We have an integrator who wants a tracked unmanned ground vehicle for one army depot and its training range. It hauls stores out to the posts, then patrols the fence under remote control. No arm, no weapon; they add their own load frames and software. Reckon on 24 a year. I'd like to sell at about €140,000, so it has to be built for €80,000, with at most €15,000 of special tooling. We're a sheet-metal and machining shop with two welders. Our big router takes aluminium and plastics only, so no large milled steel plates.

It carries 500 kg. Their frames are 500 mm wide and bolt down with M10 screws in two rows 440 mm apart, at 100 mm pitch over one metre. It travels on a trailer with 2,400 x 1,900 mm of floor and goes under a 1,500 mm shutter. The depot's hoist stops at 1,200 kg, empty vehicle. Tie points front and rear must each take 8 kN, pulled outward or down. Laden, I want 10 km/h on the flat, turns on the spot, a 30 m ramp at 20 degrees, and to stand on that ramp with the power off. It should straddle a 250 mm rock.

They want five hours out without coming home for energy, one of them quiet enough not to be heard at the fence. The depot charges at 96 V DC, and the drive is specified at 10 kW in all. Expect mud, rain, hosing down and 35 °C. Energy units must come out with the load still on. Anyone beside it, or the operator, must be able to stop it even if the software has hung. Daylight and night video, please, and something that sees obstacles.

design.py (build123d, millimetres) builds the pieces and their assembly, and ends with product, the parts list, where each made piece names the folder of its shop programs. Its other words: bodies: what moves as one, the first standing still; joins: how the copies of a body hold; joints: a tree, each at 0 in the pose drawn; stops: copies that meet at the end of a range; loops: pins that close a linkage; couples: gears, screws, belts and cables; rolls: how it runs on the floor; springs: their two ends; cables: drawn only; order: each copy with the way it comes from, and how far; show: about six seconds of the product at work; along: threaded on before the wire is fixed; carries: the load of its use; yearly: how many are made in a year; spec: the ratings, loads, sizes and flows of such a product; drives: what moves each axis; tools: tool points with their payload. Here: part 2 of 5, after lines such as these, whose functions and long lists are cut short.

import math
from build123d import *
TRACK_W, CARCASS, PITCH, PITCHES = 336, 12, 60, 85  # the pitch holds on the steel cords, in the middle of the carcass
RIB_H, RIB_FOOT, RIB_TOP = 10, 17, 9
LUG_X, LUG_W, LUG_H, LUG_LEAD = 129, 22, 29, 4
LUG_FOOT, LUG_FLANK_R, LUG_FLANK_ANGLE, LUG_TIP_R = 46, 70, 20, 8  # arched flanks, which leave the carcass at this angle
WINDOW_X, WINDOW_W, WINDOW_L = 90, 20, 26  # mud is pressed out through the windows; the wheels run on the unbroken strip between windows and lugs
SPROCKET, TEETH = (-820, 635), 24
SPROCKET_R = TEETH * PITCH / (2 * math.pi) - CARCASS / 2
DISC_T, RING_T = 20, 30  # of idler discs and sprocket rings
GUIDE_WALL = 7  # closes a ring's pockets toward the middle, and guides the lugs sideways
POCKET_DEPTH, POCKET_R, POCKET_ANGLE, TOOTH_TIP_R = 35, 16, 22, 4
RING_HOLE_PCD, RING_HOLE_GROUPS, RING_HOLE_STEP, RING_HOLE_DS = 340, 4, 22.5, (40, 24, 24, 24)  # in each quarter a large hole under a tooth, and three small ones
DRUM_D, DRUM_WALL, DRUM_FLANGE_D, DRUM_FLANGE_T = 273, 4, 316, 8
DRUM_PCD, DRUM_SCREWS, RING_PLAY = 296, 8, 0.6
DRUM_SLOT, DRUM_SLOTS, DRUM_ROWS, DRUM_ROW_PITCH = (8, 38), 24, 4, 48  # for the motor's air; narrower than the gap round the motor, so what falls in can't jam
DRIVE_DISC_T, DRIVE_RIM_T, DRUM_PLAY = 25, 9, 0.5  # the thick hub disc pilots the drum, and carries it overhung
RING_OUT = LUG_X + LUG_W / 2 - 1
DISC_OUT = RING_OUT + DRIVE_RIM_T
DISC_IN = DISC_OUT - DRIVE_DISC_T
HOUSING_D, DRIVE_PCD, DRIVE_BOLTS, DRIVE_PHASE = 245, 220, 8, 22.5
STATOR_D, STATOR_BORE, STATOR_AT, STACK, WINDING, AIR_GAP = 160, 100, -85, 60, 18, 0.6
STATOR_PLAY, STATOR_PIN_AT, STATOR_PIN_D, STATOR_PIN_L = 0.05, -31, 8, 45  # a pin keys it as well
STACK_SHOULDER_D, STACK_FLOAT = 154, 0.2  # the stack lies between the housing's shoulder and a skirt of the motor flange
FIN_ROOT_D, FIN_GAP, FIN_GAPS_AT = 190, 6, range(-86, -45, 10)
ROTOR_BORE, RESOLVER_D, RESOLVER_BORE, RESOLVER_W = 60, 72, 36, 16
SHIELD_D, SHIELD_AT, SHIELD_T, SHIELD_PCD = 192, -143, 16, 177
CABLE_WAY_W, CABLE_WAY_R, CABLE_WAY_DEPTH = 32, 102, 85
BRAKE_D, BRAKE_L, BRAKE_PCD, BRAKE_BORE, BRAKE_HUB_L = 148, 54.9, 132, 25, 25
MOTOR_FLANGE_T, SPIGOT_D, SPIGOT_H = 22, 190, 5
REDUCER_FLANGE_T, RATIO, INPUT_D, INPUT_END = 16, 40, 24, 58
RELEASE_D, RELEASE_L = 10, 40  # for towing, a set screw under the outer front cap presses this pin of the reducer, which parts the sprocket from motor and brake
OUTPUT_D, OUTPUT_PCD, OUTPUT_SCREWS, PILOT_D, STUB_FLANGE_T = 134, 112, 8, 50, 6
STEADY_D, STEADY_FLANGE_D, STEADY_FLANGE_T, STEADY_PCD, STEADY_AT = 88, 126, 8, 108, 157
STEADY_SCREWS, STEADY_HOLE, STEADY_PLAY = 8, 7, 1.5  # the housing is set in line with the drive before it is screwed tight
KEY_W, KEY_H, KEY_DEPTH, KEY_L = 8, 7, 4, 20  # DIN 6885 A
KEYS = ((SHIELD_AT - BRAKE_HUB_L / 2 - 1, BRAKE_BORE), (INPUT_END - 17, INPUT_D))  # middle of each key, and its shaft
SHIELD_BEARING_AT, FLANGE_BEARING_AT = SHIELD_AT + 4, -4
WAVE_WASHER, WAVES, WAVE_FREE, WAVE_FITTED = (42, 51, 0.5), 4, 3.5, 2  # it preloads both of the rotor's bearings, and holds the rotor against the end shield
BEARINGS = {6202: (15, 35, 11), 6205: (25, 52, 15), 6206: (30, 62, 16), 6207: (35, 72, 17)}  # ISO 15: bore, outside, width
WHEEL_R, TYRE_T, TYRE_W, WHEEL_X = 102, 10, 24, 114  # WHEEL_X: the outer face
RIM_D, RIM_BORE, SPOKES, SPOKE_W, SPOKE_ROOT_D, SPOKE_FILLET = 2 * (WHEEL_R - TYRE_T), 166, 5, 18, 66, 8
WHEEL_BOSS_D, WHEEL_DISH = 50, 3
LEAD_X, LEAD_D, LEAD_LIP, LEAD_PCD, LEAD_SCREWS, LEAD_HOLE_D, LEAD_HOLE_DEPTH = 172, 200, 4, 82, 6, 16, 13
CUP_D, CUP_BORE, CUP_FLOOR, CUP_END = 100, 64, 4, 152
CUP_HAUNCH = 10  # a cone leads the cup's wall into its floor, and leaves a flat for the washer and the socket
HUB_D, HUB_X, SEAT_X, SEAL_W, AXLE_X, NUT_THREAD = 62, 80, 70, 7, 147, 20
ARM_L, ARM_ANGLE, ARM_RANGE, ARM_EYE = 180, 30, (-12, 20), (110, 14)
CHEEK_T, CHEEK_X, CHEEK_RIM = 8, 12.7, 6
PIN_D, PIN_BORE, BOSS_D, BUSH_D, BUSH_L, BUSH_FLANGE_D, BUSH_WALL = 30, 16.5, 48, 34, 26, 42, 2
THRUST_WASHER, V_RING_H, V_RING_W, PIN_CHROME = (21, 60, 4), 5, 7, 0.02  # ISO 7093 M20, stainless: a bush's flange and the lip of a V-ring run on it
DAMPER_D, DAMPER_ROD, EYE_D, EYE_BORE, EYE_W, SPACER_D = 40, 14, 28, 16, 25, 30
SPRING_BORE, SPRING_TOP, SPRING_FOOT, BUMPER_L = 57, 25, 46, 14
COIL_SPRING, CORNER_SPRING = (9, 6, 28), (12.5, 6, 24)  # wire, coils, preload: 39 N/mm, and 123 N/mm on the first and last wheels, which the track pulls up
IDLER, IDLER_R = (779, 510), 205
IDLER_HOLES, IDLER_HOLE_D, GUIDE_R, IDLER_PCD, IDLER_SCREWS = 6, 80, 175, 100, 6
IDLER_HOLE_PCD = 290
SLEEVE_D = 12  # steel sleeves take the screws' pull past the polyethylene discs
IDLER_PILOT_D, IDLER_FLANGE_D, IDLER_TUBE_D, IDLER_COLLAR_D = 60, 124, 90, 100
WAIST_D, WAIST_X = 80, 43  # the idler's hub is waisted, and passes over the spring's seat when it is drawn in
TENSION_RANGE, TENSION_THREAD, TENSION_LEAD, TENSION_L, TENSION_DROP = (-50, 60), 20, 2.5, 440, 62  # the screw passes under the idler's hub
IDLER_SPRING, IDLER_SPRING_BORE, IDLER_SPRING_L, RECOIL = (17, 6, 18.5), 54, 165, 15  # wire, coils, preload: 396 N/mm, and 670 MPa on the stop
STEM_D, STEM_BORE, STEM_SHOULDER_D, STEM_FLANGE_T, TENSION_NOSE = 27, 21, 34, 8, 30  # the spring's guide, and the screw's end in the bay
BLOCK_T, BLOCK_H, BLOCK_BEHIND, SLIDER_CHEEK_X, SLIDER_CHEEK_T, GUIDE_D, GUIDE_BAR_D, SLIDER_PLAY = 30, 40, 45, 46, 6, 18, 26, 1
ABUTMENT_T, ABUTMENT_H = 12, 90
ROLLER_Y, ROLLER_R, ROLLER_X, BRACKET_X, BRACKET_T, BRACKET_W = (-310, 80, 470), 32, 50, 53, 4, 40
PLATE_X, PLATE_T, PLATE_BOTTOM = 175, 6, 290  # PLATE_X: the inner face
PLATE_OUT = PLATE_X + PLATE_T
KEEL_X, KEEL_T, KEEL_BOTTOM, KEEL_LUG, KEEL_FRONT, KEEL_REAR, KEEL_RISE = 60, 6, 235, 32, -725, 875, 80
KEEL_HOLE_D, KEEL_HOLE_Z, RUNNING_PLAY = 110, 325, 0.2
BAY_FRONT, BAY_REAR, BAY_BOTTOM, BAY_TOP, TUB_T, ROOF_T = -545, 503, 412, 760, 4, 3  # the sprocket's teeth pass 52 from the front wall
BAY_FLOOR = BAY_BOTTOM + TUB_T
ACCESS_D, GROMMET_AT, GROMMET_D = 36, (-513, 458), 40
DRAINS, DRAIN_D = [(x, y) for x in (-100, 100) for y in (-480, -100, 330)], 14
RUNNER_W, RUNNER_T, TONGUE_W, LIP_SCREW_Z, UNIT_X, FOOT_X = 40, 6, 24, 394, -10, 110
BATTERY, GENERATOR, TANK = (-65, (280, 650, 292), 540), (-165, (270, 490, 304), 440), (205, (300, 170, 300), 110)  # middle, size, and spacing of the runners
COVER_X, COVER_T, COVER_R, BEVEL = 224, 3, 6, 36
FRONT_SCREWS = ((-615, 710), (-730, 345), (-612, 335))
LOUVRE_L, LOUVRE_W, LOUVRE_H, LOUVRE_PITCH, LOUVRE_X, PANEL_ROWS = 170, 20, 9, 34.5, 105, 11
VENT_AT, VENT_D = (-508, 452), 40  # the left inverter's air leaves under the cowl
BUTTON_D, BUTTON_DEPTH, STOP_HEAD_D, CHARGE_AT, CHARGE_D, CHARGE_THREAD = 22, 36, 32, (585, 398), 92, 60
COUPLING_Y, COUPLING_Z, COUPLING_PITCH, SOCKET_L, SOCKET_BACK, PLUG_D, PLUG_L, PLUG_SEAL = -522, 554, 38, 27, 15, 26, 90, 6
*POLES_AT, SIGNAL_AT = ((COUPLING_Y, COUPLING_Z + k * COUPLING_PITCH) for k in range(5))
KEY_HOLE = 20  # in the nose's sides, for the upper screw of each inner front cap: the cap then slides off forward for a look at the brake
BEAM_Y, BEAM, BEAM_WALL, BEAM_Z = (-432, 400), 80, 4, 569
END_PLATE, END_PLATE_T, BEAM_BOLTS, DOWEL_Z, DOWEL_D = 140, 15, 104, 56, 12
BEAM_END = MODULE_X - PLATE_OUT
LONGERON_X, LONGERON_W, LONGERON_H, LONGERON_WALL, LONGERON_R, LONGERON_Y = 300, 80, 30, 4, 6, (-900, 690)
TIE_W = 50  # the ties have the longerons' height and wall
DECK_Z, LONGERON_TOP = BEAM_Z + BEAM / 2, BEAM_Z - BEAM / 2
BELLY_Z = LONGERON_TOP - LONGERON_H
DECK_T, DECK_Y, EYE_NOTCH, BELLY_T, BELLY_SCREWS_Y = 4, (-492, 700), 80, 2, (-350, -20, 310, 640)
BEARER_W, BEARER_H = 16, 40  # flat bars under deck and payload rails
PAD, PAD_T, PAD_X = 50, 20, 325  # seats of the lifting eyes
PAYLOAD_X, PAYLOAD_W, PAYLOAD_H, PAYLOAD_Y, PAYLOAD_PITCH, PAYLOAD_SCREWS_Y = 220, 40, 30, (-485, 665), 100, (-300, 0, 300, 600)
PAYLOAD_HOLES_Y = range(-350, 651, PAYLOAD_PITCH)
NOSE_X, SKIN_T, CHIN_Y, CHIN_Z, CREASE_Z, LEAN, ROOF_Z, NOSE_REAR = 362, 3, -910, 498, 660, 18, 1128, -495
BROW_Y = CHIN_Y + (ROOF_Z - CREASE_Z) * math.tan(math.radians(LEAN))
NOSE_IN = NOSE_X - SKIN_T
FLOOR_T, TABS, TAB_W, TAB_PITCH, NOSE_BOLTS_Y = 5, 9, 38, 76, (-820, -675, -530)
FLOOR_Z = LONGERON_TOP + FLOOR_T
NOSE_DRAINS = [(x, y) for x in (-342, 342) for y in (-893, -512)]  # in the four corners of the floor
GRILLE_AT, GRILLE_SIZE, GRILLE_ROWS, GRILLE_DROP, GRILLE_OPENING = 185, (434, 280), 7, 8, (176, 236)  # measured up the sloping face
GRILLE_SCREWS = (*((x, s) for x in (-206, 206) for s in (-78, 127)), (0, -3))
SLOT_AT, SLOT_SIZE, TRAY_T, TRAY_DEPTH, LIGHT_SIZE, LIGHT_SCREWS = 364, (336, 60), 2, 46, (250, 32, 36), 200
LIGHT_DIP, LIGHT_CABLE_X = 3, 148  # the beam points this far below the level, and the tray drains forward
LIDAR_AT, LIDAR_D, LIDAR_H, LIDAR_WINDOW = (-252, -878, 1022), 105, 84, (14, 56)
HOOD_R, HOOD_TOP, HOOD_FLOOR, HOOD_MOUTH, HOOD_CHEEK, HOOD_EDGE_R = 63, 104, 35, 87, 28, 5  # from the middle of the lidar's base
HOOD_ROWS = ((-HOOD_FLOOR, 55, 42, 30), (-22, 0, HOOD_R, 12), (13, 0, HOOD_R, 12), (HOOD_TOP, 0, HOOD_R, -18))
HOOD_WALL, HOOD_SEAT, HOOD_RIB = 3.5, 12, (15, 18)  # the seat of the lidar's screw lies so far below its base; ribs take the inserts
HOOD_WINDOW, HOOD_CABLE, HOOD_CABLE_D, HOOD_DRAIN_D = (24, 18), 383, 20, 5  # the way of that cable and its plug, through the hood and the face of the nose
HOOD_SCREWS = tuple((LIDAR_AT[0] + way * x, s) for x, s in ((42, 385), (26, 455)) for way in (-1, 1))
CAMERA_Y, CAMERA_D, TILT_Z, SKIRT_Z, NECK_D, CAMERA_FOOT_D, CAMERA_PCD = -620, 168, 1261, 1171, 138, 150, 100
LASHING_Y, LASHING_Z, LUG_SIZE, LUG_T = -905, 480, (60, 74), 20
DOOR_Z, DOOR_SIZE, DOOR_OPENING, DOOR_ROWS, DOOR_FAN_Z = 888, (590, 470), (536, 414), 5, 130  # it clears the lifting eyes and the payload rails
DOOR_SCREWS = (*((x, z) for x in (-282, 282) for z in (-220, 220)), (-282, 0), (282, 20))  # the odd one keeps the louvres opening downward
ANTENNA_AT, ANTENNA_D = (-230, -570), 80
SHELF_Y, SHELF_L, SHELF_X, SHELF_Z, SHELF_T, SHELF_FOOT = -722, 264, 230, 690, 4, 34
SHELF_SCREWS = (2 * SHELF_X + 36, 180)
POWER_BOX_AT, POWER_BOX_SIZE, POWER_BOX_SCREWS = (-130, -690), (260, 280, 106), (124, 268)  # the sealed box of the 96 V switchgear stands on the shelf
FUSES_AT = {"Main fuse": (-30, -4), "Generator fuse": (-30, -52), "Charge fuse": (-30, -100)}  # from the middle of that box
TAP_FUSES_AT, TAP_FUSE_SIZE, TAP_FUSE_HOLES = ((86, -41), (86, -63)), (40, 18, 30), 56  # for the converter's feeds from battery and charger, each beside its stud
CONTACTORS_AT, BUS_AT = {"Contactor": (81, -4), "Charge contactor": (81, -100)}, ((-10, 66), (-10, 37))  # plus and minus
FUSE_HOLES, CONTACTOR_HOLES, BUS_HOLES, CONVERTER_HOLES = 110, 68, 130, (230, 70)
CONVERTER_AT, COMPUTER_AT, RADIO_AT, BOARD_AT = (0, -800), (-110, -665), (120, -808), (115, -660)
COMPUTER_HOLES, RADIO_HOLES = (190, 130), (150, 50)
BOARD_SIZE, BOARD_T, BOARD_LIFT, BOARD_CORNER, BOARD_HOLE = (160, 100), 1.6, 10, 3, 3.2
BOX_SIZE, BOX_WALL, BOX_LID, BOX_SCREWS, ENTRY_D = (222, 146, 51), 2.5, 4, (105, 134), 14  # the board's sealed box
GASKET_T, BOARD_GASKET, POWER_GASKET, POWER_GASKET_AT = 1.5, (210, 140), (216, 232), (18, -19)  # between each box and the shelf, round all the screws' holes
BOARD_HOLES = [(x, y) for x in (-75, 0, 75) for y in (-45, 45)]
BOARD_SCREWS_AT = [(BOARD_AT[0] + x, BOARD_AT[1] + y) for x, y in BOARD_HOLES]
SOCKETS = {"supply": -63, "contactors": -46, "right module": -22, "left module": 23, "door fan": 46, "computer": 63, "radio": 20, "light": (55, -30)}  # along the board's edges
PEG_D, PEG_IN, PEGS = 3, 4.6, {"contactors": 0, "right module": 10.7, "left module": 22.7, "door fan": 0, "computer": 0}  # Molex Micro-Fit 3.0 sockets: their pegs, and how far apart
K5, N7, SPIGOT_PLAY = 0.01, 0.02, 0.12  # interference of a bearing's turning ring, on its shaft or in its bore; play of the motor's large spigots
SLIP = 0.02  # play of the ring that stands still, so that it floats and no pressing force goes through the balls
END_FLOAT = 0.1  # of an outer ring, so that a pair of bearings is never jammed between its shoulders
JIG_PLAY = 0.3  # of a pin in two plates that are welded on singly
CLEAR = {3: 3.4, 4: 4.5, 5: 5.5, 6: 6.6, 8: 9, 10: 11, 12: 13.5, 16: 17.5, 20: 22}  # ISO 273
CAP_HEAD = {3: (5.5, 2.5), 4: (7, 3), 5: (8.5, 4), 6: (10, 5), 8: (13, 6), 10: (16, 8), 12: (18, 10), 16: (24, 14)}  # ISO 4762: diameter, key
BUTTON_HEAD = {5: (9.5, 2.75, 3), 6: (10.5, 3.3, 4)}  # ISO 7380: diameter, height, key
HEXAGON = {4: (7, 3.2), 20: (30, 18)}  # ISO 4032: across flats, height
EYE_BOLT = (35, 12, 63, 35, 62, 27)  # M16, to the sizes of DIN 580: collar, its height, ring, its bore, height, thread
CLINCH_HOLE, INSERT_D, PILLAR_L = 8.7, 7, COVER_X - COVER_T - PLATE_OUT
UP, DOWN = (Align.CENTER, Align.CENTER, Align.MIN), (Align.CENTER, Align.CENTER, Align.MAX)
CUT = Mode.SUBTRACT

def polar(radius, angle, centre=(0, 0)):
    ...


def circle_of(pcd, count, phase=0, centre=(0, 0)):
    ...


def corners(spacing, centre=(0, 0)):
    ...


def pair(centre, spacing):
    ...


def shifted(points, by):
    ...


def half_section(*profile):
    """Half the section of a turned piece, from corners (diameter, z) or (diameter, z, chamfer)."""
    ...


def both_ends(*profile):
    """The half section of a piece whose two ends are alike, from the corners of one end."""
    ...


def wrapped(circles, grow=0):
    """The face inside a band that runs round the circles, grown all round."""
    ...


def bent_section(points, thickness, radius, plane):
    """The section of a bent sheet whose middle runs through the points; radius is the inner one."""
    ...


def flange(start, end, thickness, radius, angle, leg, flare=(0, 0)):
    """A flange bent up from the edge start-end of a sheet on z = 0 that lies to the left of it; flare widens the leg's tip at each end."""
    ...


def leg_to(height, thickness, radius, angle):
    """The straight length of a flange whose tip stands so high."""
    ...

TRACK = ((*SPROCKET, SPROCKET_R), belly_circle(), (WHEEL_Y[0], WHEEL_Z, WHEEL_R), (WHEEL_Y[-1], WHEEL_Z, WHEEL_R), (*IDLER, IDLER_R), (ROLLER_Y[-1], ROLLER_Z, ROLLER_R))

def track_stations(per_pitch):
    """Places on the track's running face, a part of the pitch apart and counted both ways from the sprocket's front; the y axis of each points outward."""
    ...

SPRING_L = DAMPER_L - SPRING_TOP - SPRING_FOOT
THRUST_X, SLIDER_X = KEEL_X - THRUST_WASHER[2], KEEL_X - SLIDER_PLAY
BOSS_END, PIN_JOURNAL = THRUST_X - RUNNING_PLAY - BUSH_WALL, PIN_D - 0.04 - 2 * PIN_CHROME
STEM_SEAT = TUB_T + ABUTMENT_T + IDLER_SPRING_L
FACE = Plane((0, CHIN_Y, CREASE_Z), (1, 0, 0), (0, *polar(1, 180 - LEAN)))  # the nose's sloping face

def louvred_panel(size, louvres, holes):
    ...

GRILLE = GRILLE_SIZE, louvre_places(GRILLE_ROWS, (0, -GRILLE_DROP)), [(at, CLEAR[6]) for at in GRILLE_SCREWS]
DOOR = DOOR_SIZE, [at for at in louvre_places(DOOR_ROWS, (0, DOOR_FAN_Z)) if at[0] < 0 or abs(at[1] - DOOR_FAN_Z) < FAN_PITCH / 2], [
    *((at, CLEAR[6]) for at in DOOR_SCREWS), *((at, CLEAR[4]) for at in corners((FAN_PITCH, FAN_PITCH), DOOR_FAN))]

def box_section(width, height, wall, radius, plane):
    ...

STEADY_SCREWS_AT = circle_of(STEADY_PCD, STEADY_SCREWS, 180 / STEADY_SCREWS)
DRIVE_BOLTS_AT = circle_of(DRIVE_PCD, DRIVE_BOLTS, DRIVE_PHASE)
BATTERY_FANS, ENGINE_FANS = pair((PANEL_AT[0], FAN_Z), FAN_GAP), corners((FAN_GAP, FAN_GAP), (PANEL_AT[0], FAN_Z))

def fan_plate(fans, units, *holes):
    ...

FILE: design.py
def make_fan_plate():
    return fan_plate(BATTERY_FANS, [BATTERY])


def make_engine_fan_plate():
    return fan_plate(ENGINE_FANS, [GENERATOR, TANK], ([VENT_AT], VENT_D))


def runner_strip():
    """A runner before it is drilled: a tongue for the inner plate, and a lip that hangs over the sill."""
    lip, root, tip = PLATE_OUT + RUNNER_T / 2, 1 - PLATE_X, -PLATE_OUT - 4
    with BuildPart() as strip:
        extrude(bent_section(((root, RUNNER_T / 2), (lip, RUNNER_T / 2), (lip, LIP_SCREW_Z - BAY_FLOOR - 12)), RUNNER_T, RUNNER_T, Plane.XZ), amount=RUNNER_W / 2, both=True)
        with BuildSketch() as tongue:
            Polygon((tip, -TONGUE_W / 2), (root, -TONGUE_W / 2), (root, TONGUE_W / 2), (tip, TONGUE_W / 2), align=None)
            chamfer(tongue.vertices().group_by(Axis.X)[0], 4)
        extrude(amount=RUNNER_T)
    return strip.part


def make_runner():
    with BuildPart() as runner:
        add(runner_strip())
        with Locations(*(Plane((x, y, 0), z_dir=(0, 0, -1)) for x, y in pair((UNIT_X, 0), 2 * FOOT_X))):
            CounterSinkHole(CLEAR[8] / 2, 18 / 2, counter_sink_angle=90)
        with Locations(Plane.YZ), Locations((0, LIP_SCREW_Z - BAY_FLOOR)):
            Hole(CLEAR[8] / 2)
    return runner.part


# ======== Suspension and road wheels. Turned pieces stand on their axis, with z = 0 at the module's middle.

def make_arm_cheek():
    with BuildPart() as cheek:
        with BuildSketch():
            add(wrapped(((0, 0, BOSS_D / 2), (ARM_L, 0, HUB_D / 2)), CHEEK_RIM + 2))
            for at, d in (((0, 0), BOSS_D + RUNNING_PLAY), ((ARM_L, 0), HUB_D + RUNNING_PLAY), (ARM_EYE, EYE_BORE + JIG_PLAY)):
                with Locations(at):
                    Circle(d / 2, mode=CUT)
        extrude(amount=CHEEK_T)
    return cheek.part


def make_arm_boss(bore=BUSH_D):
    with BuildPart() as boss:  # H7, bored after welding
        revolve(both_ends((BOSS_D, BOSS_END, 0.5), (bore, BOSS_END, 1 + (BUSH_D - bore) / 2)), Axis.Z)
    return boss.part


def bearing_bore(number, stock=0):
    """The inside of one end of a wheel hub: a seat for a bearing and its seal, less the stock for boring."""
    _, outside, width = BEARINGS[number]
    seat, shoulder = outside + SLIP - stock, SEAT_X - width - END_FLOAT
    return (seat, HUB_X, 1 + stock / 2), (seat, shoulder), (outside - 6, shoulder)


def make_arm_hub():
    with BuildPart() as hub:
        revolve(both_ends((HUB_D, HUB_X, 1), *bearing_bore(6205)), Axis.Z)
    return hub.part


def threaded_end(size, shoulder, end):
    """The corners of a threaded end with its relief, from the shoulder outward."""
    return (size - 3.5, shoulder), (size - 3.5, shoulder + 5), (size, shoulder + 5), (size, end, 1.5), (0, end)


def make_pivot_pin(stock=0):
    journal, spigot, end = PIN_JOURNAL + stock, THRUST_WASHER[0] - 0.2, KEEL_X - 0.5
    with BuildPart() as pin:  # f7 in the bushes once chromed. Its bolt draws keels and thrust washers against its shoulders, in the welding jig too, so these set the arm's end play
        revolve(both_ends((journal, THRUST_X, 0.5 + stock / 2), (spigot, THRUST_X), (spigot, end, 0.5), (PIN_BORE, end)), Axis.Z)
    return pin.part


def live_axle(number):
    bore, _, width = BEARINGS[number]
    journal, shoulder = BEARINGS[6205][0] - 0.04, WHEEL_X - 6
    return both_ends((bore + 6, SEAT_X - width), (bore + K5, SEAT_X - width), (bore + K5, SEAT_X - 0.5), (journal, SEAT_X - 0.5), (journal, shoulder, 0.5), *threaded_end(NUT_THREAD, shoulder, AXLE_X))


def make_wheel_axle():
    with BuildPart() as axle:
        revolve(live_axle(6205), Axis.Z)
    return axle.part


def spoke_window():
    with BuildSketch() as window:
        Circle(RIM_BORE / 2)
        Circle(SPOKE_ROOT_D / 2, mode=CUT)
        with PolarLocations(0, SPOKES, 180 / SPOKES):
            Rectangle(RIM_D, SPOKE_W, align=(Align.MIN, Align.CENTER), mode=CUT)
        fillet(window.vertices(), SPOKE_FILLET)
    return window.sketch


def make_road_wheel():
    back, web, bore = WHEEL_X - TYRE_W, WHEEL_X - WHEEL_DISH, BEARINGS[6205][0]
    with BuildPart() as wheel:
        revolve(half_section((bore, SEAT_X, 0.5), (32, SEAT_X), (32, SEAT_X + 1), (35, SEAT_X + 1, 0.5), (35, back), (RIM_D, back), (RIM_D, web, 0.5),
                             (WHEEL_BOSS_D, web), (WHEEL_BOSS_D, WHEEL_X, 0.5), (bore, WHEEL_X, 0.5)), Axis.Z)
        extrude(spoke_window(), amount=WHEEL_X, mode=CUT)
    return wheel.part


def make_tyre():
    with BuildPart() as tyre:
        revolve(both_ends((RIM_D, (TYRE_W - WHEEL_DISH) / 2), (2 * WHEEL_R, (TYRE_W - WHEEL_DISH) / 2, 1.5)), Axis.Z)
    return tyre.part


def make_disc_cup():
    back, floor = WHEEL_X - WHEEL_DISH + 0.5, WHEEL_X + CUP_FLOOR
    with BuildPart() as cup:  # clamped under the axle nut
        revolve(half_section((WHEEL_BOSS_D + 0.05, back, 0.5), (CUP_D - 0.05, back, 1), (CUP_D - 0.05, CUP_END, 1), (CUP_BORE, CUP_END, 0.5), (CUP_BORE, floor, CUP_HAUNCH),
                             (21, floor), (21, WHEEL_X), (WHEEL_BOSS_D + 0.05, WHEEL_X)), Axis.Z)
        with Locations((0, 0, CUP_END)), PolarLocations(LEAD_PCD / 2, LEAD_SCREWS):
            Hole(8 / 2, 20)  # M8
    return cup.part


def make_lead_disc():
    lip = LEAD_X - LEAD_LIP
    back = lip - TYRE_W + WHEEL_DISH
    with BuildPart() as disc:
        revolve(half_section((0, CUP_END), (CUP_D, CUP_END), (CUP_D, back, 0.5), (RIM_D, back), (RIM_D, lip), (LEAD_D, lip), (LEAD_D, LEAD_X, 1.5), (0, LEAD_X)), Axis.Z)
        with Locations((0, 0, LEAD_X)), PolarLocations(LEAD_PCD / 2, LEAD_SCREWS):
            CounterBoreHole(CLEAR[8] / 2, LEAD_HOLE_D / 2, LEAD_HOLE_DEPTH)
    return disc.part


def make_damper_spacer():
    eye, bore = EYE_W / 2 + RUNNING_PLAY, EYE_BORE + 0.5
    with BuildPart() as spacer:  # hardened: the bolt clamps two of them on the ball of the damper's eye with 650 MPa; the ball, 0.2 proud each side, is left out
        revolve(half_section((bore, eye), (SPACER_D - 10, eye), (SPACER_D, eye + 5), (SPACER_D, KEEL_X, 0.5), (bore, KEEL_X)), Axis.Z)
    return spacer.part


def spring_room(wire, bore, length):
    with BuildPart() as spring:
        Cylinder(bore / 2 + wire, length, align=UP)
        Hole(bore / 2)
    return spring.part


def make_coil_spring():
    return spring_room(COIL_SPRING[0], SPRING_BORE, SPRING_L)


def make_corner_spring():
    return spring_room(CORNER_SPRING[0], SPRING_BORE, SPRING_L)


# ======== Idler, tensioner and top rollers

def idler_tube_section(stock=0):
    return both_ends((IDLER_COLLAR_D, SLIDER_X, 0.5), (IDLER_TUBE_D, SLIDER_X), (IDLER_TUBE_D, HUB_X, 1), *bearing_bore(6207, stock))


def make_idler_tube():
    with BuildPart() as tube:  # its seats are bored after welding
        revolve(idler_tube_section(), Axis.Z)
        add(ring(WAIST_D, IDLER_COLLAR_D, -WAIST_X, WAIST_X), mode=CUT)
    return tube.part


def make_slider_cheek():
    with BuildPart() as cheek:
        with BuildSketch():
            add(wrapped(((0, 0, IDLER_COLLAR_D / 2), (-GUIDE_R, 0, GUIDE_BAR_D / 2), (BLOCK_BEHIND, -TENSION_DROP, BLOCK_H / 2 + 2)), CHEEK_RIM + 2))
            Circle((IDLER_COLLAR_D + RUNNING_PLAY) / 2, mode=CUT)
            with Locations((-GUIDE_R, 0)):
                Circle((GUIDE_BAR_D + RUNNING_PLAY) / 2, mode=CUT)
        extrude(amount=SLIDER_CHEEK_T)
    return cheek.part


def make_nut_block():
    with BuildPart() as block:
        Box(BLOCK_T, BLOCK_H, 2 * SLIDER_CHEEK_X)
        with Locations(Plane.YZ):
            Hole(TENSION_THREAD / 2)  # M20
    return block.part


def make_guide_bar():
    with BuildPart() as bar:
        Cylinder(GUIDE_BAR_D / 2, 2 * SLIDER_X)
        with Locations(Plane.XY.offset(SLIDER_X), -Plane.XY.offset(-SLIDER_X)):
            Hole(12 / 2, 27)  # M12
    return bar.part


def make_spring_guide():
    stop, pilot, flange_d, end = TUB_T + ABUTMENT_T + RECOIL, IDLER_SPRING_BORE - 1, IDLER_SPRING_BORE + 2 * IDLER_SPRING[0], STEM_SEAT + STEM_FLANGE_T
    with BuildPart() as guide:  # it slides in the abutment up to its shoulder, and the tension screw turns in it
        revolve(half_section((STEM_BORE, 0), (STEM_D, 0, 0.5), (STEM_D, stop), (STEM_SHOULDER_D, stop, 0.5), (STEM_SHOULDER_D, STEM_SEAT - 8), (pilot, STEM_SEAT - 8, 1), (pilot, STEM_SEAT),
                             (flange_d, STEM_SEAT), (flange_d, end, 1), (STEM_BORE, end)), Axis.Z)
    return guide.part


def make_idler_spring():
    return spring_room(IDLER_SPRING[0], IDLER_SPRING_BORE, IDLER_SPRING_L)


def make_idler_axle():
    with BuildPart() as axle:
        revolve(live_axle(6207), Axis.Z)
    return axle.part


def make_idler_hub():
    seat, bore = WHEEL_X - DISC_T, BEARINGS[6205][0]
    with BuildPart() as hub:
        revolve(half_section((bore, SEAT_X, 0.5), (44, SEAT_X), (44, SEAT_X + 1), (50, SEAT_X + 1, 0.5), (50, HUB_X + 2), (IDLER_FLANGE_D, HUB_X + 2, 0.5), (IDLER_FLANGE_D, seat, 0.5),
                             (IDLER_PILOT_D - 0.2, seat), (IDLER_PILOT_D - 0.2, WHEEL_X, 1), (bore, WHEEL_X, 0.5)), Axis.Z)
        with PolarLocations(IDLER_PCD / 2, IDLER_SCREWS, 30):
            Hole(8 / 2)  # M8
    return hub.part


def make_idler_disc():
    with BuildPart() as disc:
        with BuildSketch():
            Circle(IDLER_R)
            Circle(IDLER_PILOT_D / 2, mode=CUT)
            with PolarLocations(IDLER_HOLE_PCD / 2, IDLER_HOLES):
                Circle(IDLER_HOLE_D / 2, mode=CUT)
            with PolarLocations(IDLER_PCD / 2, IDLER_SCREWS, 30):
                Circle(SLEEVE_D / 2, mode=CUT)
        extrude(amount=DISC_T)
    return disc.part


def make_top_roller():
    seat, shoulder = BEARINGS[6202][1] - N7, ROLLER_X - BEARINGS[6202][2] - END_FLOAT
    with BuildPart() as roller:
        revolve(both_ends((2 * ROLLER_R, ROLLER_X, 2), (seat, ROLLER_X, 0.5), (seat, shoulder), (29, shoulder)), Axis.Z)
    return roller.part


def make_roller_pin():
    bore, _, width = BEARINGS[6202]
    with BuildPart() as pin:
        revolve(both_ends((bore + 4, ROLLER_X - width), (bore - SLIP, ROLLER_X - width), (bore - SLIP, BRACKET_X, 0.5), (0, BRACKET_X)), Axis.Z)
        with Locations(Plane.XY.offset(BRACKET_X), -Plane.XY.offset(-BRACKET_X)):
            Hole(8 / 2, 16)  # M8
    return pin.part


# ======== Drive. Each piece stands on the sprocket's axis, with +z outward.

def lug_pocket():
    """The gap between two teeth of the sprocket, on the x axis: a round root, and straight flanks that open outward."""
    apex = SPROCKET_R - POCKET_DEPTH + POCKET_R - POCKET_R / math.sin(math.radians(POCKET_ANGLE))
    mouth = (SPROCKET_R - apex) * math.tan(math.radians(POCKET_ANGLE))
    with BuildSketch() as pocket:
        Polygon((apex, 0), (SPROCKET_R, -mouth), (SPROCKET_R, mouth), align=None)
        fillet(pocket.vertices().sort_by(Axis.X)[0], POCKET_R)
    return pocket.sketch


def sprocket_teeth():
    with BuildSketch() as teeth:
        Circle(SPROCKET_R)
        with PolarLocations(0, TEETH):
            add(lug_pocket(), mode=CUT)
        fillet(teeth.vertices().filter_by(lambda v: math.hypot(v.X, v.Y) > SPROCKET_R - 1), TOOTH_TIP_R)
    return teeth.sketch


RING_HOLES = [(circle_of(RING_HOLE_PCD, RING_HOLE_GROUPS, k * RING_HOLE_STEP), d) for k, d in enumerate(RING_HOLE_DS, 1)]


def make_sprocket_ring():
    with BuildPart() as ring:
        Cylinder(SPROCKET_R, GUIDE_WALL, align=UP)
        extrude(sprocket_teeth(), amount=RING_T)
        Hole((DRUM_D + RING_PLAY) / 2)
        for places, d in (*RING_HOLES, (circle_of(DRUM_PCD, DRUM_SCREWS), CLEAR[8])):
            with Locations(*places):
                Hole(d / 2)
    return ring.part


def drum_slots():
    """One line of slots along the drum."""
    with BuildPart() as slots:
        with BuildSketch(), GridLocations(0, DRUM_ROW_PITCH, 1, DRUM_ROWS):
            SlotOverall(DRUM_SLOT[1], DRUM_SLOT[0], rotation=90)
        extrude(amount=DRUM_WALL, both=True)
    return slots.part


def make_drum():
    with BuildPart() as drum:  # rolled, with its seam between two lines of slots
        Cylinder(DRUM_D / 2, 2 * RING_OUT - 2)
        Hole(DRUM_D / 2 - DRUM_WALL)
        with PolarLocations((DRUM_D - DRUM_WALL) / 2, DRUM_SLOTS, 180 / DRUM_SLOTS), Locations(Plane.YZ):
            add(drum_slots(), mode=CUT)
    return drum.part


def make_drum_flange():
    with BuildPart() as ring:
        with BuildSketch():
            Circle(DRUM_FLANGE_D / 2)
            Circle(DRUM_D / 2 + 0.2, mode=CUT)
            with PolarLocations(DRUM_PCD / 2, DRUM_SCREWS):
                Circle(8 / 2, mode=CUT)  # M8
        extrude(amount=DRUM_FLANGE_T)
    return ring.part


DRUM_SPIGOT_D = DRUM_D - 2 * DRUM_WALL - DRUM_PLAY


def make_drive_disc():
    with BuildPart() as disc:  # z = 0 lies on the reducer's output
        revolve(half_section((PILOT_D + 0.05, 0), (DRUM_SPIGOT_D, 0, 1), (DRUM_SPIGOT_D, RING_OUT - DISC_IN), (DRUM_FLANGE_D, RING_OUT - DISC_IN), (DRUM_FLANGE_D, DRIVE_DISC_T), (PILOT_D + 0.05, DRIVE_DISC_T)), Axis.Z)
        for pcd, count, size in ((OUTPUT_PCD, OUTPUT_SCREWS, 10), (DRUM_PCD, DRUM_SCREWS, 8)):
            with PolarLocations(pcd / 2, count):
                Hole(CLEAR[size] / 2)
    return disc.part


STUB_AT = DISC_IN - 5


def make_stub_shaft():
    back, (bore, _, width) = DISC_OUT + STUB_FLANGE_T, BEARINGS[6207]
    with BuildPart() as stub:
        revolve(half_section((0, STUB_AT), (PILOT_D - 0.04, STUB_AT, 1), (PILOT_D - 0.04, DISC_OUT), (OUTPUT_D, DISC_OUT, 0.5), (OUTPUT_D, back, 0.5), (bore + 8, back),
                             (bore + 8, STEADY_AT), (bore + K5, STEADY_AT), (bore + K5, STEADY_AT + width, 1), (0, STEADY_AT + width)), Axis.Z)
        with PolarLocations(OUTPUT_PCD / 2, OUTPUT_SCREWS):
            Hole(CLEAR[10] / 2)
        Hole(8 / 2)  # M8, for the towing release
        with Locations((0, 0, STEADY_AT + width)):
            Hole(CLEAR[8] / 2, STEADY_AT + width - STUB_AT - RELEASE_L / 2)
    return stub.part


def make_steady_housing():
    (_, outside, width), back = BEARINGS[6207], PLATE_OUT + STEADY_FLANGE_T
    floor = STEADY_AT + width + STEADY_PLAY
    with BuildPart() as housing:
        revolve(half_section((0, PLATE_OUT), (outside - 8, PLATE_OUT), (outside - 8, floor), (outside + SLIP, floor), (outside + SLIP, STEADY_AT, 0.7), (STEADY_D, STEADY_AT, 1),
                             (STEADY_D, PLATE_OUT), (STEADY_FLANGE_D, PLATE_OUT, 0.5), (STEADY_FLANGE_D, back, 1), (0, back)), Axis.Z)
        with Locations((0, 0, back)), Locations(*STEADY_SCREWS_AT):
            Hole(STEADY_HOLE / 2)
        with Locations((0, 0, back)):
            Hole(RELEASE_D / 2)  # for the key of the towing release
    return housing.part


SHIELD_SCREWS_AT, BRAKE_SCREWS_AT = circle_of(SHIELD_PCD, 4, 45), circle_of(BRAKE_PCD, 3, 90)


def housing_section():
    seat, bore = SHIELD_AT + SHIELD_T, STATOR_D + STATOR_PLAY
    return half_section((SHIELD_D, -PLATE_X, 1), (HOUSING_D, -PLATE_X, 1), (HOUSING_D, 0, 1), (bore, 0, 1), (bore, STATOR_AT), (STACK_SHOULDER_D, STATOR_AT), (STACK_SHOULDER_D, seat), (SHIELD_D, seat))

def make_motor_housing():
    with BuildPart() as housing:
        revolve(housing_section(), Axis.Z)
        with BuildSketch(Plane.XZ), Locations(*((FIN_ROOT_D / 2, z) for z in FIN_GAPS_AT)):
            Rectangle((HOUSING_D - FIN_ROOT_D) / 2, FIN_GAP, align=Align.MIN)
        revolve(axis=Axis.Z, mode=CUT)
        with Locations(*((*at, z) for at in DRIVE_BOLTS_AT for z in (0, -PLATE_X))):
            Hole(12 / 2, 27)  # M12
        with Locations(*((*at, SHIELD_AT + SHIELD_T) for at in SHIELD_SCREWS_AT)):
            Hole(6 / 2, 17)  # M6
        with Locations(Plane((-HOUSING_D / 2, 0, STATOR_PIN_AT), z_dir=(-1, 0, 0))):
            Hole(STATOR_PIN_D / 2, STATOR_PIN_L)
        with BuildSketch(Plane.XY.offset(-PLATE_X)):
            SlotCenterPoint((STATOR_D / 2, 0), (CABLE_WAY_R, 0), CABLE_WAY_W)  # the leads are potted here, beside the end shield; the compound is left out
        extrude(amount=CABLE_WAY_DEPTH, mode=CUT)
    return housing.part


RESOLVER_AT = SHIELD_BEARING_AT + BEARINGS[6206][2] + 2


def make_end_shield():
    outside, back, end = BEARINGS[6206][1], SHIELD_AT + SHIELD_T, RESOLVER_AT + RESOLVER_W
    with BuildPart() as shield:  # the brake rubs on its outer face
        revolve(half_section((outside - 7, SHIELD_AT, 0.5), (SHIELD_D - SPIGOT_PLAY, SHIELD_AT, 1), (SHIELD_D - SPIGOT_PLAY, back, 1), (RESOLVER_D + 14, back), (RESOLVER_D + 14, end, 1), (RESOLVER_D + 0.05, end, 0.5),
                             (RESOLVER_D + 0.05, RESOLVER_AT), (outside + SLIP, RESOLVER_AT, 0.5), (outside + SLIP, SHIELD_BEARING_AT), (outside - 7, SHIELD_BEARING_AT)), Axis.Z)
        for places, d in ((SHIELD_SCREWS_AT, CLEAR[6]), (BRAKE_SCREWS_AT, 6)):
            with Locations(*places):
                Hole(d / 2)
    return shield.part


def make_motor_flange():
    (_, outside, width), recess, spigot = BEARINGS[6205], MOTOR_FLANGE_T - SPIGOT_H, STATOR_D - SPIGOT_PLAY
    shoulder, skirt = FLANGE_BEARING_AT + width + WAVE_FITTED, STATOR_AT + STACK + STACK_FLOAT
    with BuildPart() as plate:  # 190 H8 for the reducer
        revolve(half_section((outside + SLIP, FLANGE_BEARING_AT, 0.5), (STACK_SHOULDER_D, FLANGE_BEARING_AT), (STACK_SHOULDER_D, skirt), (spigot, skirt, 0.5), (spigot, 0), (HOUSING_D, 0, 1),
                             (HOUSING_D, MOTOR_FLANGE_T, 1), (SPIGOT_D + 0.05, MOTOR_FLANGE_T, 0.5), (SPIGOT_D + 0.05, recess), (WAVE_WASHER[0], recess), (WAVE_WASHER[0], shoulder), (outside + SLIP, shoulder)), Axis.Z)
        with Locations(*DRIVE_BOLTS_AT):
            Hole(CLEAR[12] / 2)
    return plate.part


def make_rotor_shaft():
    start, rear, front = SHIELD_AT - BRAKE_HUB_L - 2, RESOLVER_AT - 2, FLANGE_BEARING_AT + BEARINGS[6205][2]
    hub, hub_end, collar = STATOR_AT - 2, STATOR_AT + STACK + 2, RESOLVER_AT + RESOLVER_W
    with BuildPart() as shaft:
        revolve(half_section((0, start), (BRAKE_BORE - 0.03, start, 1), (BRAKE_BORE - 0.03, SHIELD_BEARING_AT), (30 + K5, SHIELD_BEARING_AT, 0.5), (30 + K5, rear), (RESOLVER_BORE - 0.04, rear, 0.5),
                             (RESOLVER_BORE - 0.04, collar), (44, collar), (44, hub - 6), (ROTOR_BORE + 8, hub - 6, 0.5), (ROTOR_BORE + 8, hub), (ROTOR_BORE - 0.04, hub), (ROTOR_BORE - 0.04, hub_end, 1),
                             (31, hub_end), (31, FLANGE_BEARING_AT), (25 + K5, FLANGE_BEARING_AT), (25 + K5, front), (INPUT_D - 0.03, front), (INPUT_D - 0.03, INPUT_END, 1), (0, INPUT_END)), Axis.Z)
        for z, d in KEYS:
            with BuildSketch(Plane.YZ.offset(d / 2 - KEY_DEPTH)), Locations((0, z)):
                SlotOverall(KEY_L, KEY_W, rotation=90)
            extrude(amount=KEY_H, mode=CUT)
    return shaft.part


# ======== Deck

PAYLOAD_SCREWS_AT = [(x, y) for x in (-PAYLOAD_X, PAYLOAD_X) for y in PAYLOAD_SCREWS_Y]
MID_BEARER, TAIL_BEARER = (BEAM_Y[0] + BEAM / 2, BEAM_Y[1] - BEAM / 2), (BEAM_Y[1] + BEAM / 2, LONGERON_Y[1])
TIE_X = LONGERON_X - LONGERON_W / 2
PADS_AT = [(x, y) for y in BEAM_Y for x in (-PAD_X, PAD_X)]
BELLY_SCREWS_AT = [(x, y) for x in (-LONGERON_X, LONGERON_X) for y in BELLY_SCREWS_Y]
NOSE_BOLTS_AT = [(x, y) for x in (-LONGERON_X, LONGERON_X) for y in NOSE_BOLTS_Y]


def make_cross_beam():
    with BuildPart() as beam:
        extrude(box_section(BEAM, BEAM, BEAM_WALL, 2 * BEAM_WALL, Plane.YZ), amount=BEAM_END - END_PLATE_T, both=True)
        with Locations((0, 0, BEAM / 2)), GridLocations(2 * PAD_X, 0, 2, 1):
            Hole(CLEAR[16] / 2, BEAM_WALL)
    return beam.part


def bearer(start, end):
    with BuildPart() as bar:
        with Locations((0, start)):
            Box(BEARER_W, end - start, BEARER_H, align=(Align.CENTER, Align.MIN, Align.MAX))
        with Locations(*((0, y) for y in PAYLOAD_SCREWS_Y if start < y < end)):
            Hole(8 / 2)  # M8
    return bar.part


def make_mid_bearer():
    return bearer(*MID_BEARER)


def make_tail_bearer():
    return bearer(*TAIL_BEARER)


def make_cross_tie():
    with BuildPart() as tie:  # leads the pull of a lashing eye into the longerons
        extrude(box_section(TIE_W, LONGERON_H, LONGERON_WALL, LONGERON_R, Plane.YZ), amount=TIE_X, both=True)
    return tie.part


def make_beam_end():
    with BuildPart() as plate:
        with BuildSketch():
            RectangleRounded(END_PLATE, END_PLATE, 10)
            with GridLocations(BEAM_BOLTS, BEAM_BOLTS, 2, 2):
                Circle(12 / 2, mode=CUT)  # M12
            with Locations((0, DOWEL_Z)):
                Circle(DOWEL_D / 2, mode=CUT)
        extrude(amount=END_PLATE_T)
    return plate.part


def make_eye_pad():
    with BuildPart() as pad:
        with BuildSketch():
            RectangleRounded(PAD, PAD, 8)
            Circle(16 / 2, mode=CUT)  # M16
        extrude(amount=PAD_T)
    return pad.part


def make_longeron():
    with BuildPart() as longeron:
        extrude(box_section(LONGERON_W, LONGERON_H, LONGERON_WALL, LONGERON_R, Plane.XZ.offset(-LONGERON_Y[1])), amount=LONGERON_Y[1] - LONGERON_Y[0])
        with Locations(*((0, y, LONGERON_H / 2) for y in NOSE_BOLTS_Y), *((0, y, -LONGERON_H / 2) for y in BELLY_SCREWS_Y)):
            Hole(5 / 2, LONGERON_WALL)  # M5
    return longeron.part


def make_deck():
    rear, top = DECK_Y[1] - DECK_T / 2, DECK_Z + DECK_T / 2
    with BuildPart() as deck:
        extrude(bent_section(((DECK_Y[0], top), (rear, top), (rear, BELLY_Z)), DECK_T, DECK_T + 1, Plane.YZ), amount=NOSE_X, both=True)
        with BuildSketch(Plane.XY.offset(DECK_Z)):
            with Locations(*PADS_AT):
                RectangleRounded(PAD + 12, PAD + 12, 8)
            with Locations(*PAYLOAD_SCREWS_AT):
                Circle(CLEAR[8] / 2)
        extrude(amount=DECK_T, mode=CUT)
        with BuildSketch(Plane.XZ.offset(-DECK_Y[1])), Locations((0, LASHING_Z)):
            RectangleRounded(EYE_NOTCH, EYE_NOTCH, 10)  # the rear lashing eye turns freely in it
        extrude(amount=DECK_T, mode=CUT)
    return deck.part


def make_belly_plate():
    with BuildPart() as plate:
        with BuildSketch():
            with Locations((0, NOSE_REAR)):
                RectangleRounded(2 * NOSE_X, LONGERON_Y[1] - LUG_T - 6 - NOSE_REAR, 10, align=(Align.CENTER, Align.MIN))
            with Locations(*BELLY_SCREWS_AT):
                Circle(CLEAR[5] / 2, mode=CUT)
        extrude(amount=BELLY_T)
    return plate.part


def make_payload_rail():
    with BuildPart() as rail:
        with Locations((0, PAYLOAD_Y[0])):
            Box(PAYLOAD_W, PAYLOAD_Y[1] - PAYLOAD_Y[0], PAYLOAD_H, align=(Align.CENTER, Align.MIN, Align.MIN))
        with Locations(*((0, y) for y in PAYLOAD_HOLES_Y)):
            Hole(10 / 2)  # M10 for the load
        with Locations(*((0, y, PAYLOAD_H) for y in PAYLOAD_SCREWS_Y)):
            CounterSinkHole(CLEAR[8] / 2, 18 / 2, counter_sink_angle=90)
    return rail.part


# ======== Nose

def nose_outline(inset=0):
    """Chin, crease, brow and the roof's rear edge, moved inward."""
    crease, brow = (inset * math.tan(math.radians(a / 2)) for a in (LEAN, 90 - LEAN))
    return (CHIN_Y + inset, CHIN_Z), (CHIN_Y + inset, CREASE_Z - crease), (BROW_Y + brow, ROOF_Z - inset), (NOSE_REAR, ROOF_Z - inset)


CAMERA_SCREWS_AT = circle_of(CAMERA_PCD, 4, 45, (0, CAMERA_Y))


def make_nose_skin():
    with BuildPart() as skin:
        extrude(bent_section(nose_outline(SKIN_T / 2), SKIN_T, SKIN_T + 1, Plane.YZ), amount=NOSE_IN, both=True)
        with BuildSketch(FACE):
            with Locations((0, SLOT_AT)):
                RectangleRounded(*SLOT_SIZE, 3)
            with Locations((0, GRILLE_AT - GRILLE_DROP)), GridLocations(2 * LOUVRE_X, 0, 2, 1):
                RectangleRounded(*GRILLE_OPENING, 8)
            for places, d in ((shifted(GRILLE_SCREWS, (0, GRILLE_AT)), CLINCH_HOLE), (HOOD_SCREWS, CLEAR[6]), ([(LIDAR_AT[0], HOOD_CABLE)], HOOD_CABLE_D)):
                with Locations(*places):
                    Circle(d / 2)
        extrude(amount=-SKIN_T, mode=CUT)
        with BuildSketch(Plane.XY.offset(ROOF_Z)):
            for places, d in ((CAMERA_SCREWS_AT, CLEAR[6]), ([(0, CAMERA_Y)], GROMMET_D), ([ANTENNA_AT], BUTTON_D + 0.3)):
                with Locations(*places):
                    Circle(d / 2)
        extrude(amount=-SKIN_T, mode=CUT)
        with BuildSketch(Plane.XZ.offset(-CHIN_Y)):
            with Locations((0, FLOOR_Z - FLOOR_T / 2)), GridLocations(TAB_PITCH, 0, TABS, 1):
                Rectangle(TAB_W + 2 * RUNNING_PLAY, FLOOR_T + 2 * RUNNING_PLAY)  # the floor's tabs
        extrude(amount=-SKIN_T, mode=CUT)
    return skin.part


def make_nose_side():
    with BuildPart() as side:
        with BuildSketch() as outline:
            Polygon(*nose_outline(), (NOSE_REAR, CHIN_Z), align=None)
            fillet(outline.vertices().filter_by(lambda v: v.Y > CHIN_Z + 1 and v.X < NOSE_REAR - 1), 2 * SKIN_T + 1)
            for places, d in (([*POLES_AT, SIGNAL_AT], PLUG_D + PLUG_SEAL), (FRONT_SCREWS[:1], KEY_HOLE)):
                with Locations(*places):
                    Circle(d / 2, mode=CUT)
        extrude(amount=SKIN_T)
    return side.part


SWITCHGEAR_SCREWS = [at for places, spacing in ((FUSES_AT.values(), FUSE_HOLES), (TAP_FUSES_AT, TAP_FUSE_HOLES), (CONTACTORS_AT.values(), CONTACTOR_HOLES), (BUS_AT, BUS_HOLES))
                     for place in places for at in pair(place, spacing)]
FLOOR_SCREWS_AT = [*corners(CONVERTER_HOLES, CONVERTER_AT), *corners(COMPUTER_HOLES, COMPUTER_AT)]
SHELF_SCREWS_AT = corners(SHELF_SCREWS, (0, SHELF_Y))
RADIO_SCREWS_AT = corners(RADIO_HOLES, RADIO_AT)


def make_nose_floor():
    front, rear = CHIN_Y + SKIN_T, NOSE_REAR
    with BuildPart() as floor:
        with BuildSketch():
            with Locations((0, (front + rear) / 2)):
                Rectangle(2 * NOSE_IN, rear - front)
            with Locations((0, front - SKIN_T / 2)), GridLocations(TAB_PITCH, 0, TABS, 1):
                Rectangle(TAB_W, SKIN_T)
            for places, d in ((NOSE_BOLTS_AT, CLEAR[5]), (FLOOR_SCREWS_AT + SHELF_SCREWS_AT, 5), (NOSE_DRAINS, DRAIN_D)):
                with Locations(*places):
                    Circle(d / 2, mode=CUT)
        extrude(amount=FLOOR_T)
    return floor.part


def make_nose_back():
    top = ROOF_Z - SKIN_T
    with BuildPart() as back:
        with BuildSketch():
            with Locations((0, (FLOOR_Z + top) / 2)):
                Rectangle(2 * NOSE_IN, top - FLOOR_Z)
            with Locations((0, DOOR_Z)):
                RectangleRounded(*DOOR_OPENING, 10, mode=CUT)
                with Locations(*DOOR_SCREWS):
                    Circle(CLINCH_HOLE / 2, mode=CUT)
        extrude(amount=SKIN_T)
    return back.part


def make_nose_grille():
    return louvred_panel(*GRILLE)


def make_nose_door():
    return louvred_panel(*DOOR)


def make_light_tray():
    up_face, out = polar(1, LEAN + LIGHT_DIP)
    x, y = SLOT_SIZE[0] / 2, SLOT_SIZE[1] / 2 * up_face - TRAY_T
    rim, bottom, top = ((-x, -y), (x, -y), (x, y), (-x, y)), *(TRAY_DEPTH - edge * out / up_face - 0.05 for edge in (-y - TRAY_T, y + 2 * TRAY_T))
    with BuildPart() as tray:  # its corners are welded shut
        with BuildSketch():
            Rectangle(2 * x, 2 * y)
            with GridLocations(LIGHT_SCREWS, 0, 2, 1):
                Circle(CLEAR[6] / 2, mode=CUT)
            with Locations((LIGHT_CABLE_X, 0)):
                Circle(ENTRY_D / 2, mode=CUT)
        extrude(amount=TRAY_T)
        for start, end, height in zip(rim, (*rim[1:], rim[0]), (bottom, bottom, top, bottom)):
            relief = (Vector(end) - Vector(start)).normalized()
            add(flange(tuple(Vector(start) + relief), tuple(Vector(end) - relief), TRAY_T, TRAY_T, 90, leg_to(height, TRAY_T, TRAY_T, 90)))
        split(bisect_by=Plane((0, 0, TRAY_DEPTH), z_dir=(0, out, up_face)), keep=Keep.BOTTOM)
    return tray.part


def make_lashing_lug():
    with BuildPart() as lug:
        with BuildSketch() as outline:
            with Locations((0, LONGERON_TOP - LASHING_Z)):
                Rectangle(*LUG_SIZE, align=(Align.CENTER, Align.MAX))
            fillet(outline.vertices().group_by(Axis.Y)[0], 20)
            Circle(16 / 2, mode=CUT)  # M16
        extrude(amount=LUG_T)
    return lug.part


def hood_section(z, middle, radius, spread):
    """A level section of the lidar's hood: a round front, and two straight cheeks that reach back behind the nose's face."""
    rear = BROW_Y - LIDAR_AT[1] + 10
    x, y = polar(radius, -spread, (0, middle))
    wide = x + (rear - y) * math.tan(math.radians(spread))
    with BuildSketch(Plane.XY.offset(z)) as section:
        with BuildLine():
            ThreePointArc((-x, y), (0, middle - radius), (x, y))
            Polyline((x, y), (wide, rear), (-wide, rear), (-x, y))
        make_face()
    return section.sketch


def hood_block(inset):
    """The lidar's hood as a solid, less a wall; it lies about the middle of the lidar's base."""
    with BuildPart() as block:
        loft([hood_section(z - math.copysign(inset, z), middle, radius - inset, spread) for z, middle, radius, spread in HOOD_ROWS], ruled=True)
        fillet(block.edges().group_by(Axis.Z)[-1].sort_by(Axis.Y)[:3], HOOD_EDGE_R - inset)
        with BuildSketch(Plane.XY.offset(-inset)):
            Circle(LIDAR_D / 2 + 5 + inset)
            with Locations((0, HOOD_CHEEK + inset)):
                Rectangle(4 * HOOD_R, 2 * HOOD_R, align=(Align.CENTER, Align.MAX))
        extrude(amount=HOOD_MOUTH + 2 * inset, mode=CUT)
    return block.part


def make_lidar_hood():
    face = Plane(FACE.origin - LIDAR_AT, FACE.x_dir, FACE.z_dir)
    with BuildPart() as hood:
        add(hood_block(0))
        with BuildPart(mode=CUT):  # hollow, and open toward the nose
            add(hood_block(HOOD_WALL))
            Cylinder(11, HOOD_FLOOR, align=DOWN, mode=CUT)
            with Locations(*(face.from_local_coords((*at, 6)) for at in HOOD_SCREWS)):
                Box(HOOD_RIB[0], 2 * HOOD_R, HOOD_RIB[1], mode=CUT)
        split(bisect_by=face)
        with Locations(face), Locations(*HOOD_SCREWS):
            Hole(INSERT_D / 2, 12)  # for M6 inserts
        with Locations((0, LIDAR_D / 2)):
            Box(HOOD_WINDOW[0], 4 * HOOD_WALL, HOOD_WINDOW[1], align=(Align.CENTER, Align.MIN, Align.MIN), mode=CUT)  # the lidar's outlet slides in here
        with Locations((0, LIDAR_D / 2, -HOOD_FLOOR)):
            Cylinder(HOOD_DRAIN_D / 2, HOOD_WALL, align=UP, mode=CUT)
        with Locations(-Plane.XY.offset(-HOOD_FLOOR)):
            CounterBoreHole(3.4, 6, HOOD_FLOOR - HOOD_SEAT, HOOD_FLOOR)  # 1/4-20 screw of the lidar
    return hood.part


def make_shelf():
    top, foot, x = SHELF_Z - SHELF_T / 2, FLOOR_Z + SHELF_T / 2, SHELF_X - SHELF_T / 2
    with BuildPart() as shelf:
        extrude(bent_section(((-x - SHELF_FOOT, foot), (-x, foot), (-x, top), (x, top), (x, foot), (x + SHELF_FOOT, foot)), SHELF_T, SHELF_T + 1, Plane.XZ.offset(-SHELF_Y)), amount=SHELF_L / 2, both=True)
        for places, d in ((SHELF_SCREWS_AT, CLEAR[5]), (shifted(SWITCHGEAR_SCREWS, POWER_BOX_AT), 5), (RADIO_SCREWS_AT, 4), (BOARD_SCREWS_AT, 3)):
            with Locations(*((*at, SHELF_Z) for at in places)):
                Hole(d / 2)
    return shelf.part


def gasket(size, centre, holes, screw):
    with BuildPart() as sheet:  # the screws squeeze it; their thread lock seals the shelf's threads
        with BuildSketch():
            with Locations(centre):
                RectangleRounded(*size, 4)
            with Locations(*holes):
                Circle(CLEAR[screw] / 2, mode=CUT)
        extrude(amount=GASKET_T)
    return sheet.part


def make_board_box_gasket():
    return gasket(BOARD_GASKET, (0, 0), BOARD_HOLES, 3)


def make_power_box_gasket():
    return gasket(POWER_GASKET, POWER_GASKET_AT, SWITCHGEAR_SCREWS, 5)


def make_controller_board():
    with BuildPart() as board:
        with BuildSketch():
            RectangleRounded(*BOARD_SIZE, BOARD_CORNER)
            with Locations(*BOARD_HOLES):
                Circle(BOARD_HOLE / 2, mode=CUT)
            y = BOARD_SIZE[1] / 2 - PEG_IN
            with Locations(*{(SOCKETS[name] + way * apart / 2, y) for name, apart in PEGS.items() for way in WAYS}, (SOCKETS["radio"], -y)):
                Circle(PEG_D / 2, mode=CUT)
        extrude(amount=BOARD_T)
    return board.part


# ======== Bought: fasteners. A screw bears on z = 0 and points down; a nut stands on z = 0.

def hexagon(across_flats, height):
    with BuildPart() as prism:
        with BuildSketch():
            RegularPolygon(across_flats / 2, 6, major_radius=False)
        extrude(amount=height)
    return prism.part


def shank(size, length):
    return (0, -length), (size, -length, min(0.6, size / 10)), (size, 0)


def socket_screw(profile, key, top, depth):
    with BuildPart() as screw:
        revolve(half_section(*profile), Axis.Z)
        with Locations((0, 0, top - depth)):
            add(hexagon(key, depth), mode=CUT)
    return screw.part


def make_cap_screw(size, length):  # ISO 4762
    head, key = CAP_HEAD[size]
    return socket_screw((*shank(size, length), (head, 0), (head, size, size / 10), (0, size)), key, size, 0.55 * size)


def make_button_screw(size, length):  # ISO 7380
    head, height, key = BUTTON_HEAD[size]
    return socket_screw((*shank(size, length), (head, 0), (head, 0.15 * height), (0.9 * head, 0.4 * height), (0.72 * head, 0.75 * height), (0.47 * head, height), (0, height)), key, height, 0.6 * height)


def make_countersunk_screw(length):  # ISO 10642 M8
    return socket_screw(((0, -length), (8, -length, 0.6), (8, -4.96), (17.92, 0), (0, 0)), 5, 0, 3)


def make_set_screw():  # ISO 4026 M8 x 40
    return socket_screw((*shank(8, RELEASE_L), (0, 0)), 4, 0, 5)


def make_lidar_screw():  # 1/4-20 x 3/4
    return socket_screw((*shank(6.35, 19), (9.5, 0), (9.5, 6.35, 0.6), (0, 6.35)), 4.76, 6.35, 3.5)


def make_tension_screw():  # threaded rod
    with BuildPart() as rod:
        revolve(half_section(*shank(TENSION_THREAD, TENSION_L), (0, 0)), Axis.Z)
    return rod.part


def make_flange_bolt():  # DIN 6921 M8 x 30
    with BuildPart() as bolt:
        revolve(half_section(*shank(8, 30), (18, 0), (18, 1.2), (13, 2.4), (0, 2.4)), Axis.Z)
        add(hexagon(13, 8))
    return bolt.part


def make_nut(size, across_flats, height):
    with BuildPart() as nut:
        add(hexagon(across_flats, height))
        Hole(size / 2)
    return nut.part


def make_locknut(size):  # ISO 10511
    across_flats, height = HEXAGON[size]
    with BuildPart() as nut:
        add(hexagon(across_flats, height))
        with Locations((0, 0, height)):
            Cone(0.47 * across_flats, 0.4 * across_flats, max(1.8, 0.3 * size), align=UP)
        Hole(size / 2)
    return nut.part


def make_clinch_nut():
    with BuildPart() as nut:
        revolve(half_section((6, -0.9), (CLINCH_HOLE, -0.9), (CLINCH_HOLE, 0), (11, 0), (11, 4), (6, 4)), Axis.Z)
    return nut.part


def make_insert():
    with BuildPart() as insert:
        revolve(half_section((6, -10), (INSERT_D, -10), (INSERT_D, 0), (6, 0)), Axis.Z)
    return insert.part


def make_pillar(size, across_flats, length, stud):
    with BuildPart() as pillar:
        add(hexagon(across_flats, length))
        revolve(half_section(*shank(size, stud), (0, 0)), Axis.Z)
        with Locations((0, 0, length)):
            Hole(size / 2, 2 * size)
    return pillar.part


def make_dowel(d, length):  # ISO 2338
    with BuildPart() as dowel:
        revolve(half_section((0, 0), (d, 0, d / 10), (d, length, d / 10), (0, length)), Axis.Z)
    return dowel.part


def make_key():
    with BuildPart() as key:
        with BuildSketch():
            SlotOverall(KEY_L, KEY_W)
        extrude(amount=KEY_H)
    return key.part


def make_eye_bolt():
    collar, collar_h, ring, bore, height, thread = EYE_BOLT
    with BuildPart() as bolt:
        revolve(half_section(*shank(16, thread), (collar, 0), (collar, 0.45 * collar_h), ((ring - bore) / 4, collar_h), (0, collar_h)), Axis.Z)
        with Locations(Location((0, 0, height - ring / 2), (90, 0, 0))):
            Torus((ring + bore) / 4, (ring - bore) / 4)
    return bolt.part


def make_hole_plug(hole):
    with BuildPart() as plug:
        revolve(half_section((0, -COVER_T - 2), (hole - 0.6, -COVER_T - 2), (hole + 0.8, -COVER_T - 0.3), (hole - 0.1, -COVER_T - 0.3), (hole - 0.1, 0), (hole + 4, 0), (hole + 4, 1.5, 0.6), (0, 1.5)), Axis.Z)
    return plug.part


def make_grommet(hole, panel, bore):
    lip = hole + round(hole / 8)
    with BuildPart() as grommet:
        revolve(both_ends((hole, panel / 2), (lip, panel / 2), (lip, panel / 2 + 2, 1), (bore, panel / 2 + 2, 1)), Axis.Z)
    return grommet.part


# ======== Bought: running gear

def lug_section():
    """A drive lug seen from the side: it hangs from the running face, which lies on y = 0."""
    beyond, above = polar(LUG_FLANK_R, LUG_FLANK_ANGLE)
    with BuildSketch() as section:
        with Locations((0, 1)):
            Rectangle(PITCH, PITCH, align=(Align.CENTER, Align.MAX))
        for way in (-1, 1):
            with Locations((way * (beyond - LUG_FOOT / 2), above)):
                Circle(LUG_FLANK_R, mode=Mode.INTERSECT)
        fillet(section.vertices().sort_by(Axis.Y)[0], LUG_TIP_R)
    return section.sketch


def make_track():
    ribs = track_stations(2)
    with BuildPart() as lug:
        extrude(lug_section(), amount=LUG_W / 2, both=True)
        split(bisect_by=Plane((0, 0, -LUG_W / 2), z_dir=(0, LUG_LEAD, LUG_H)))  # the inner flank leads onto wheels and guide walls
    with BuildPart() as track:
        with BuildSketch(Plane.XY.offset(-TRACK_W / 2)):
            add(wrapped(TRACK, CARCASS))
            with Locations(*(at * Pos(0, CARCASS - 1) for at in ribs)):
                Polygon((-RIB_FOOT / 2, 0), (RIB_FOOT / 2, 0), (RIB_TOP / 2, RIB_H + 1), (-RIB_TOP / 2, RIB_H + 1), align=None)
            add(wrapped(TRACK), mode=CUT)
        extrude(amount=TRACK_W, clean=False)
        with Locations(*(at * Pos(0, CARCASS, x) for at in ribs[1::2] for x in (-WINDOW_X, WINDOW_X))):
            Box(WINDOW_L, 3 * CARCASS, WINDOW_W, mode=CUT)
        with Locations(*(at * Rot(0, turn, 0) * Pos(0, 0, LUG_X) for at in ribs[::2] for turn in (0, 180))):
            add(lug.part)
    return track.part


def ring(bore, outside, start, end):
    with BuildPart() as sleeve:
        revolve(half_section((bore, start), (outside, start), (outside, end), (bore, end)), Axis.Z)
    return sleeve.part


def make_sleeve():
    return ring(8.4, SLEEVE_D, 0, DISC_T)
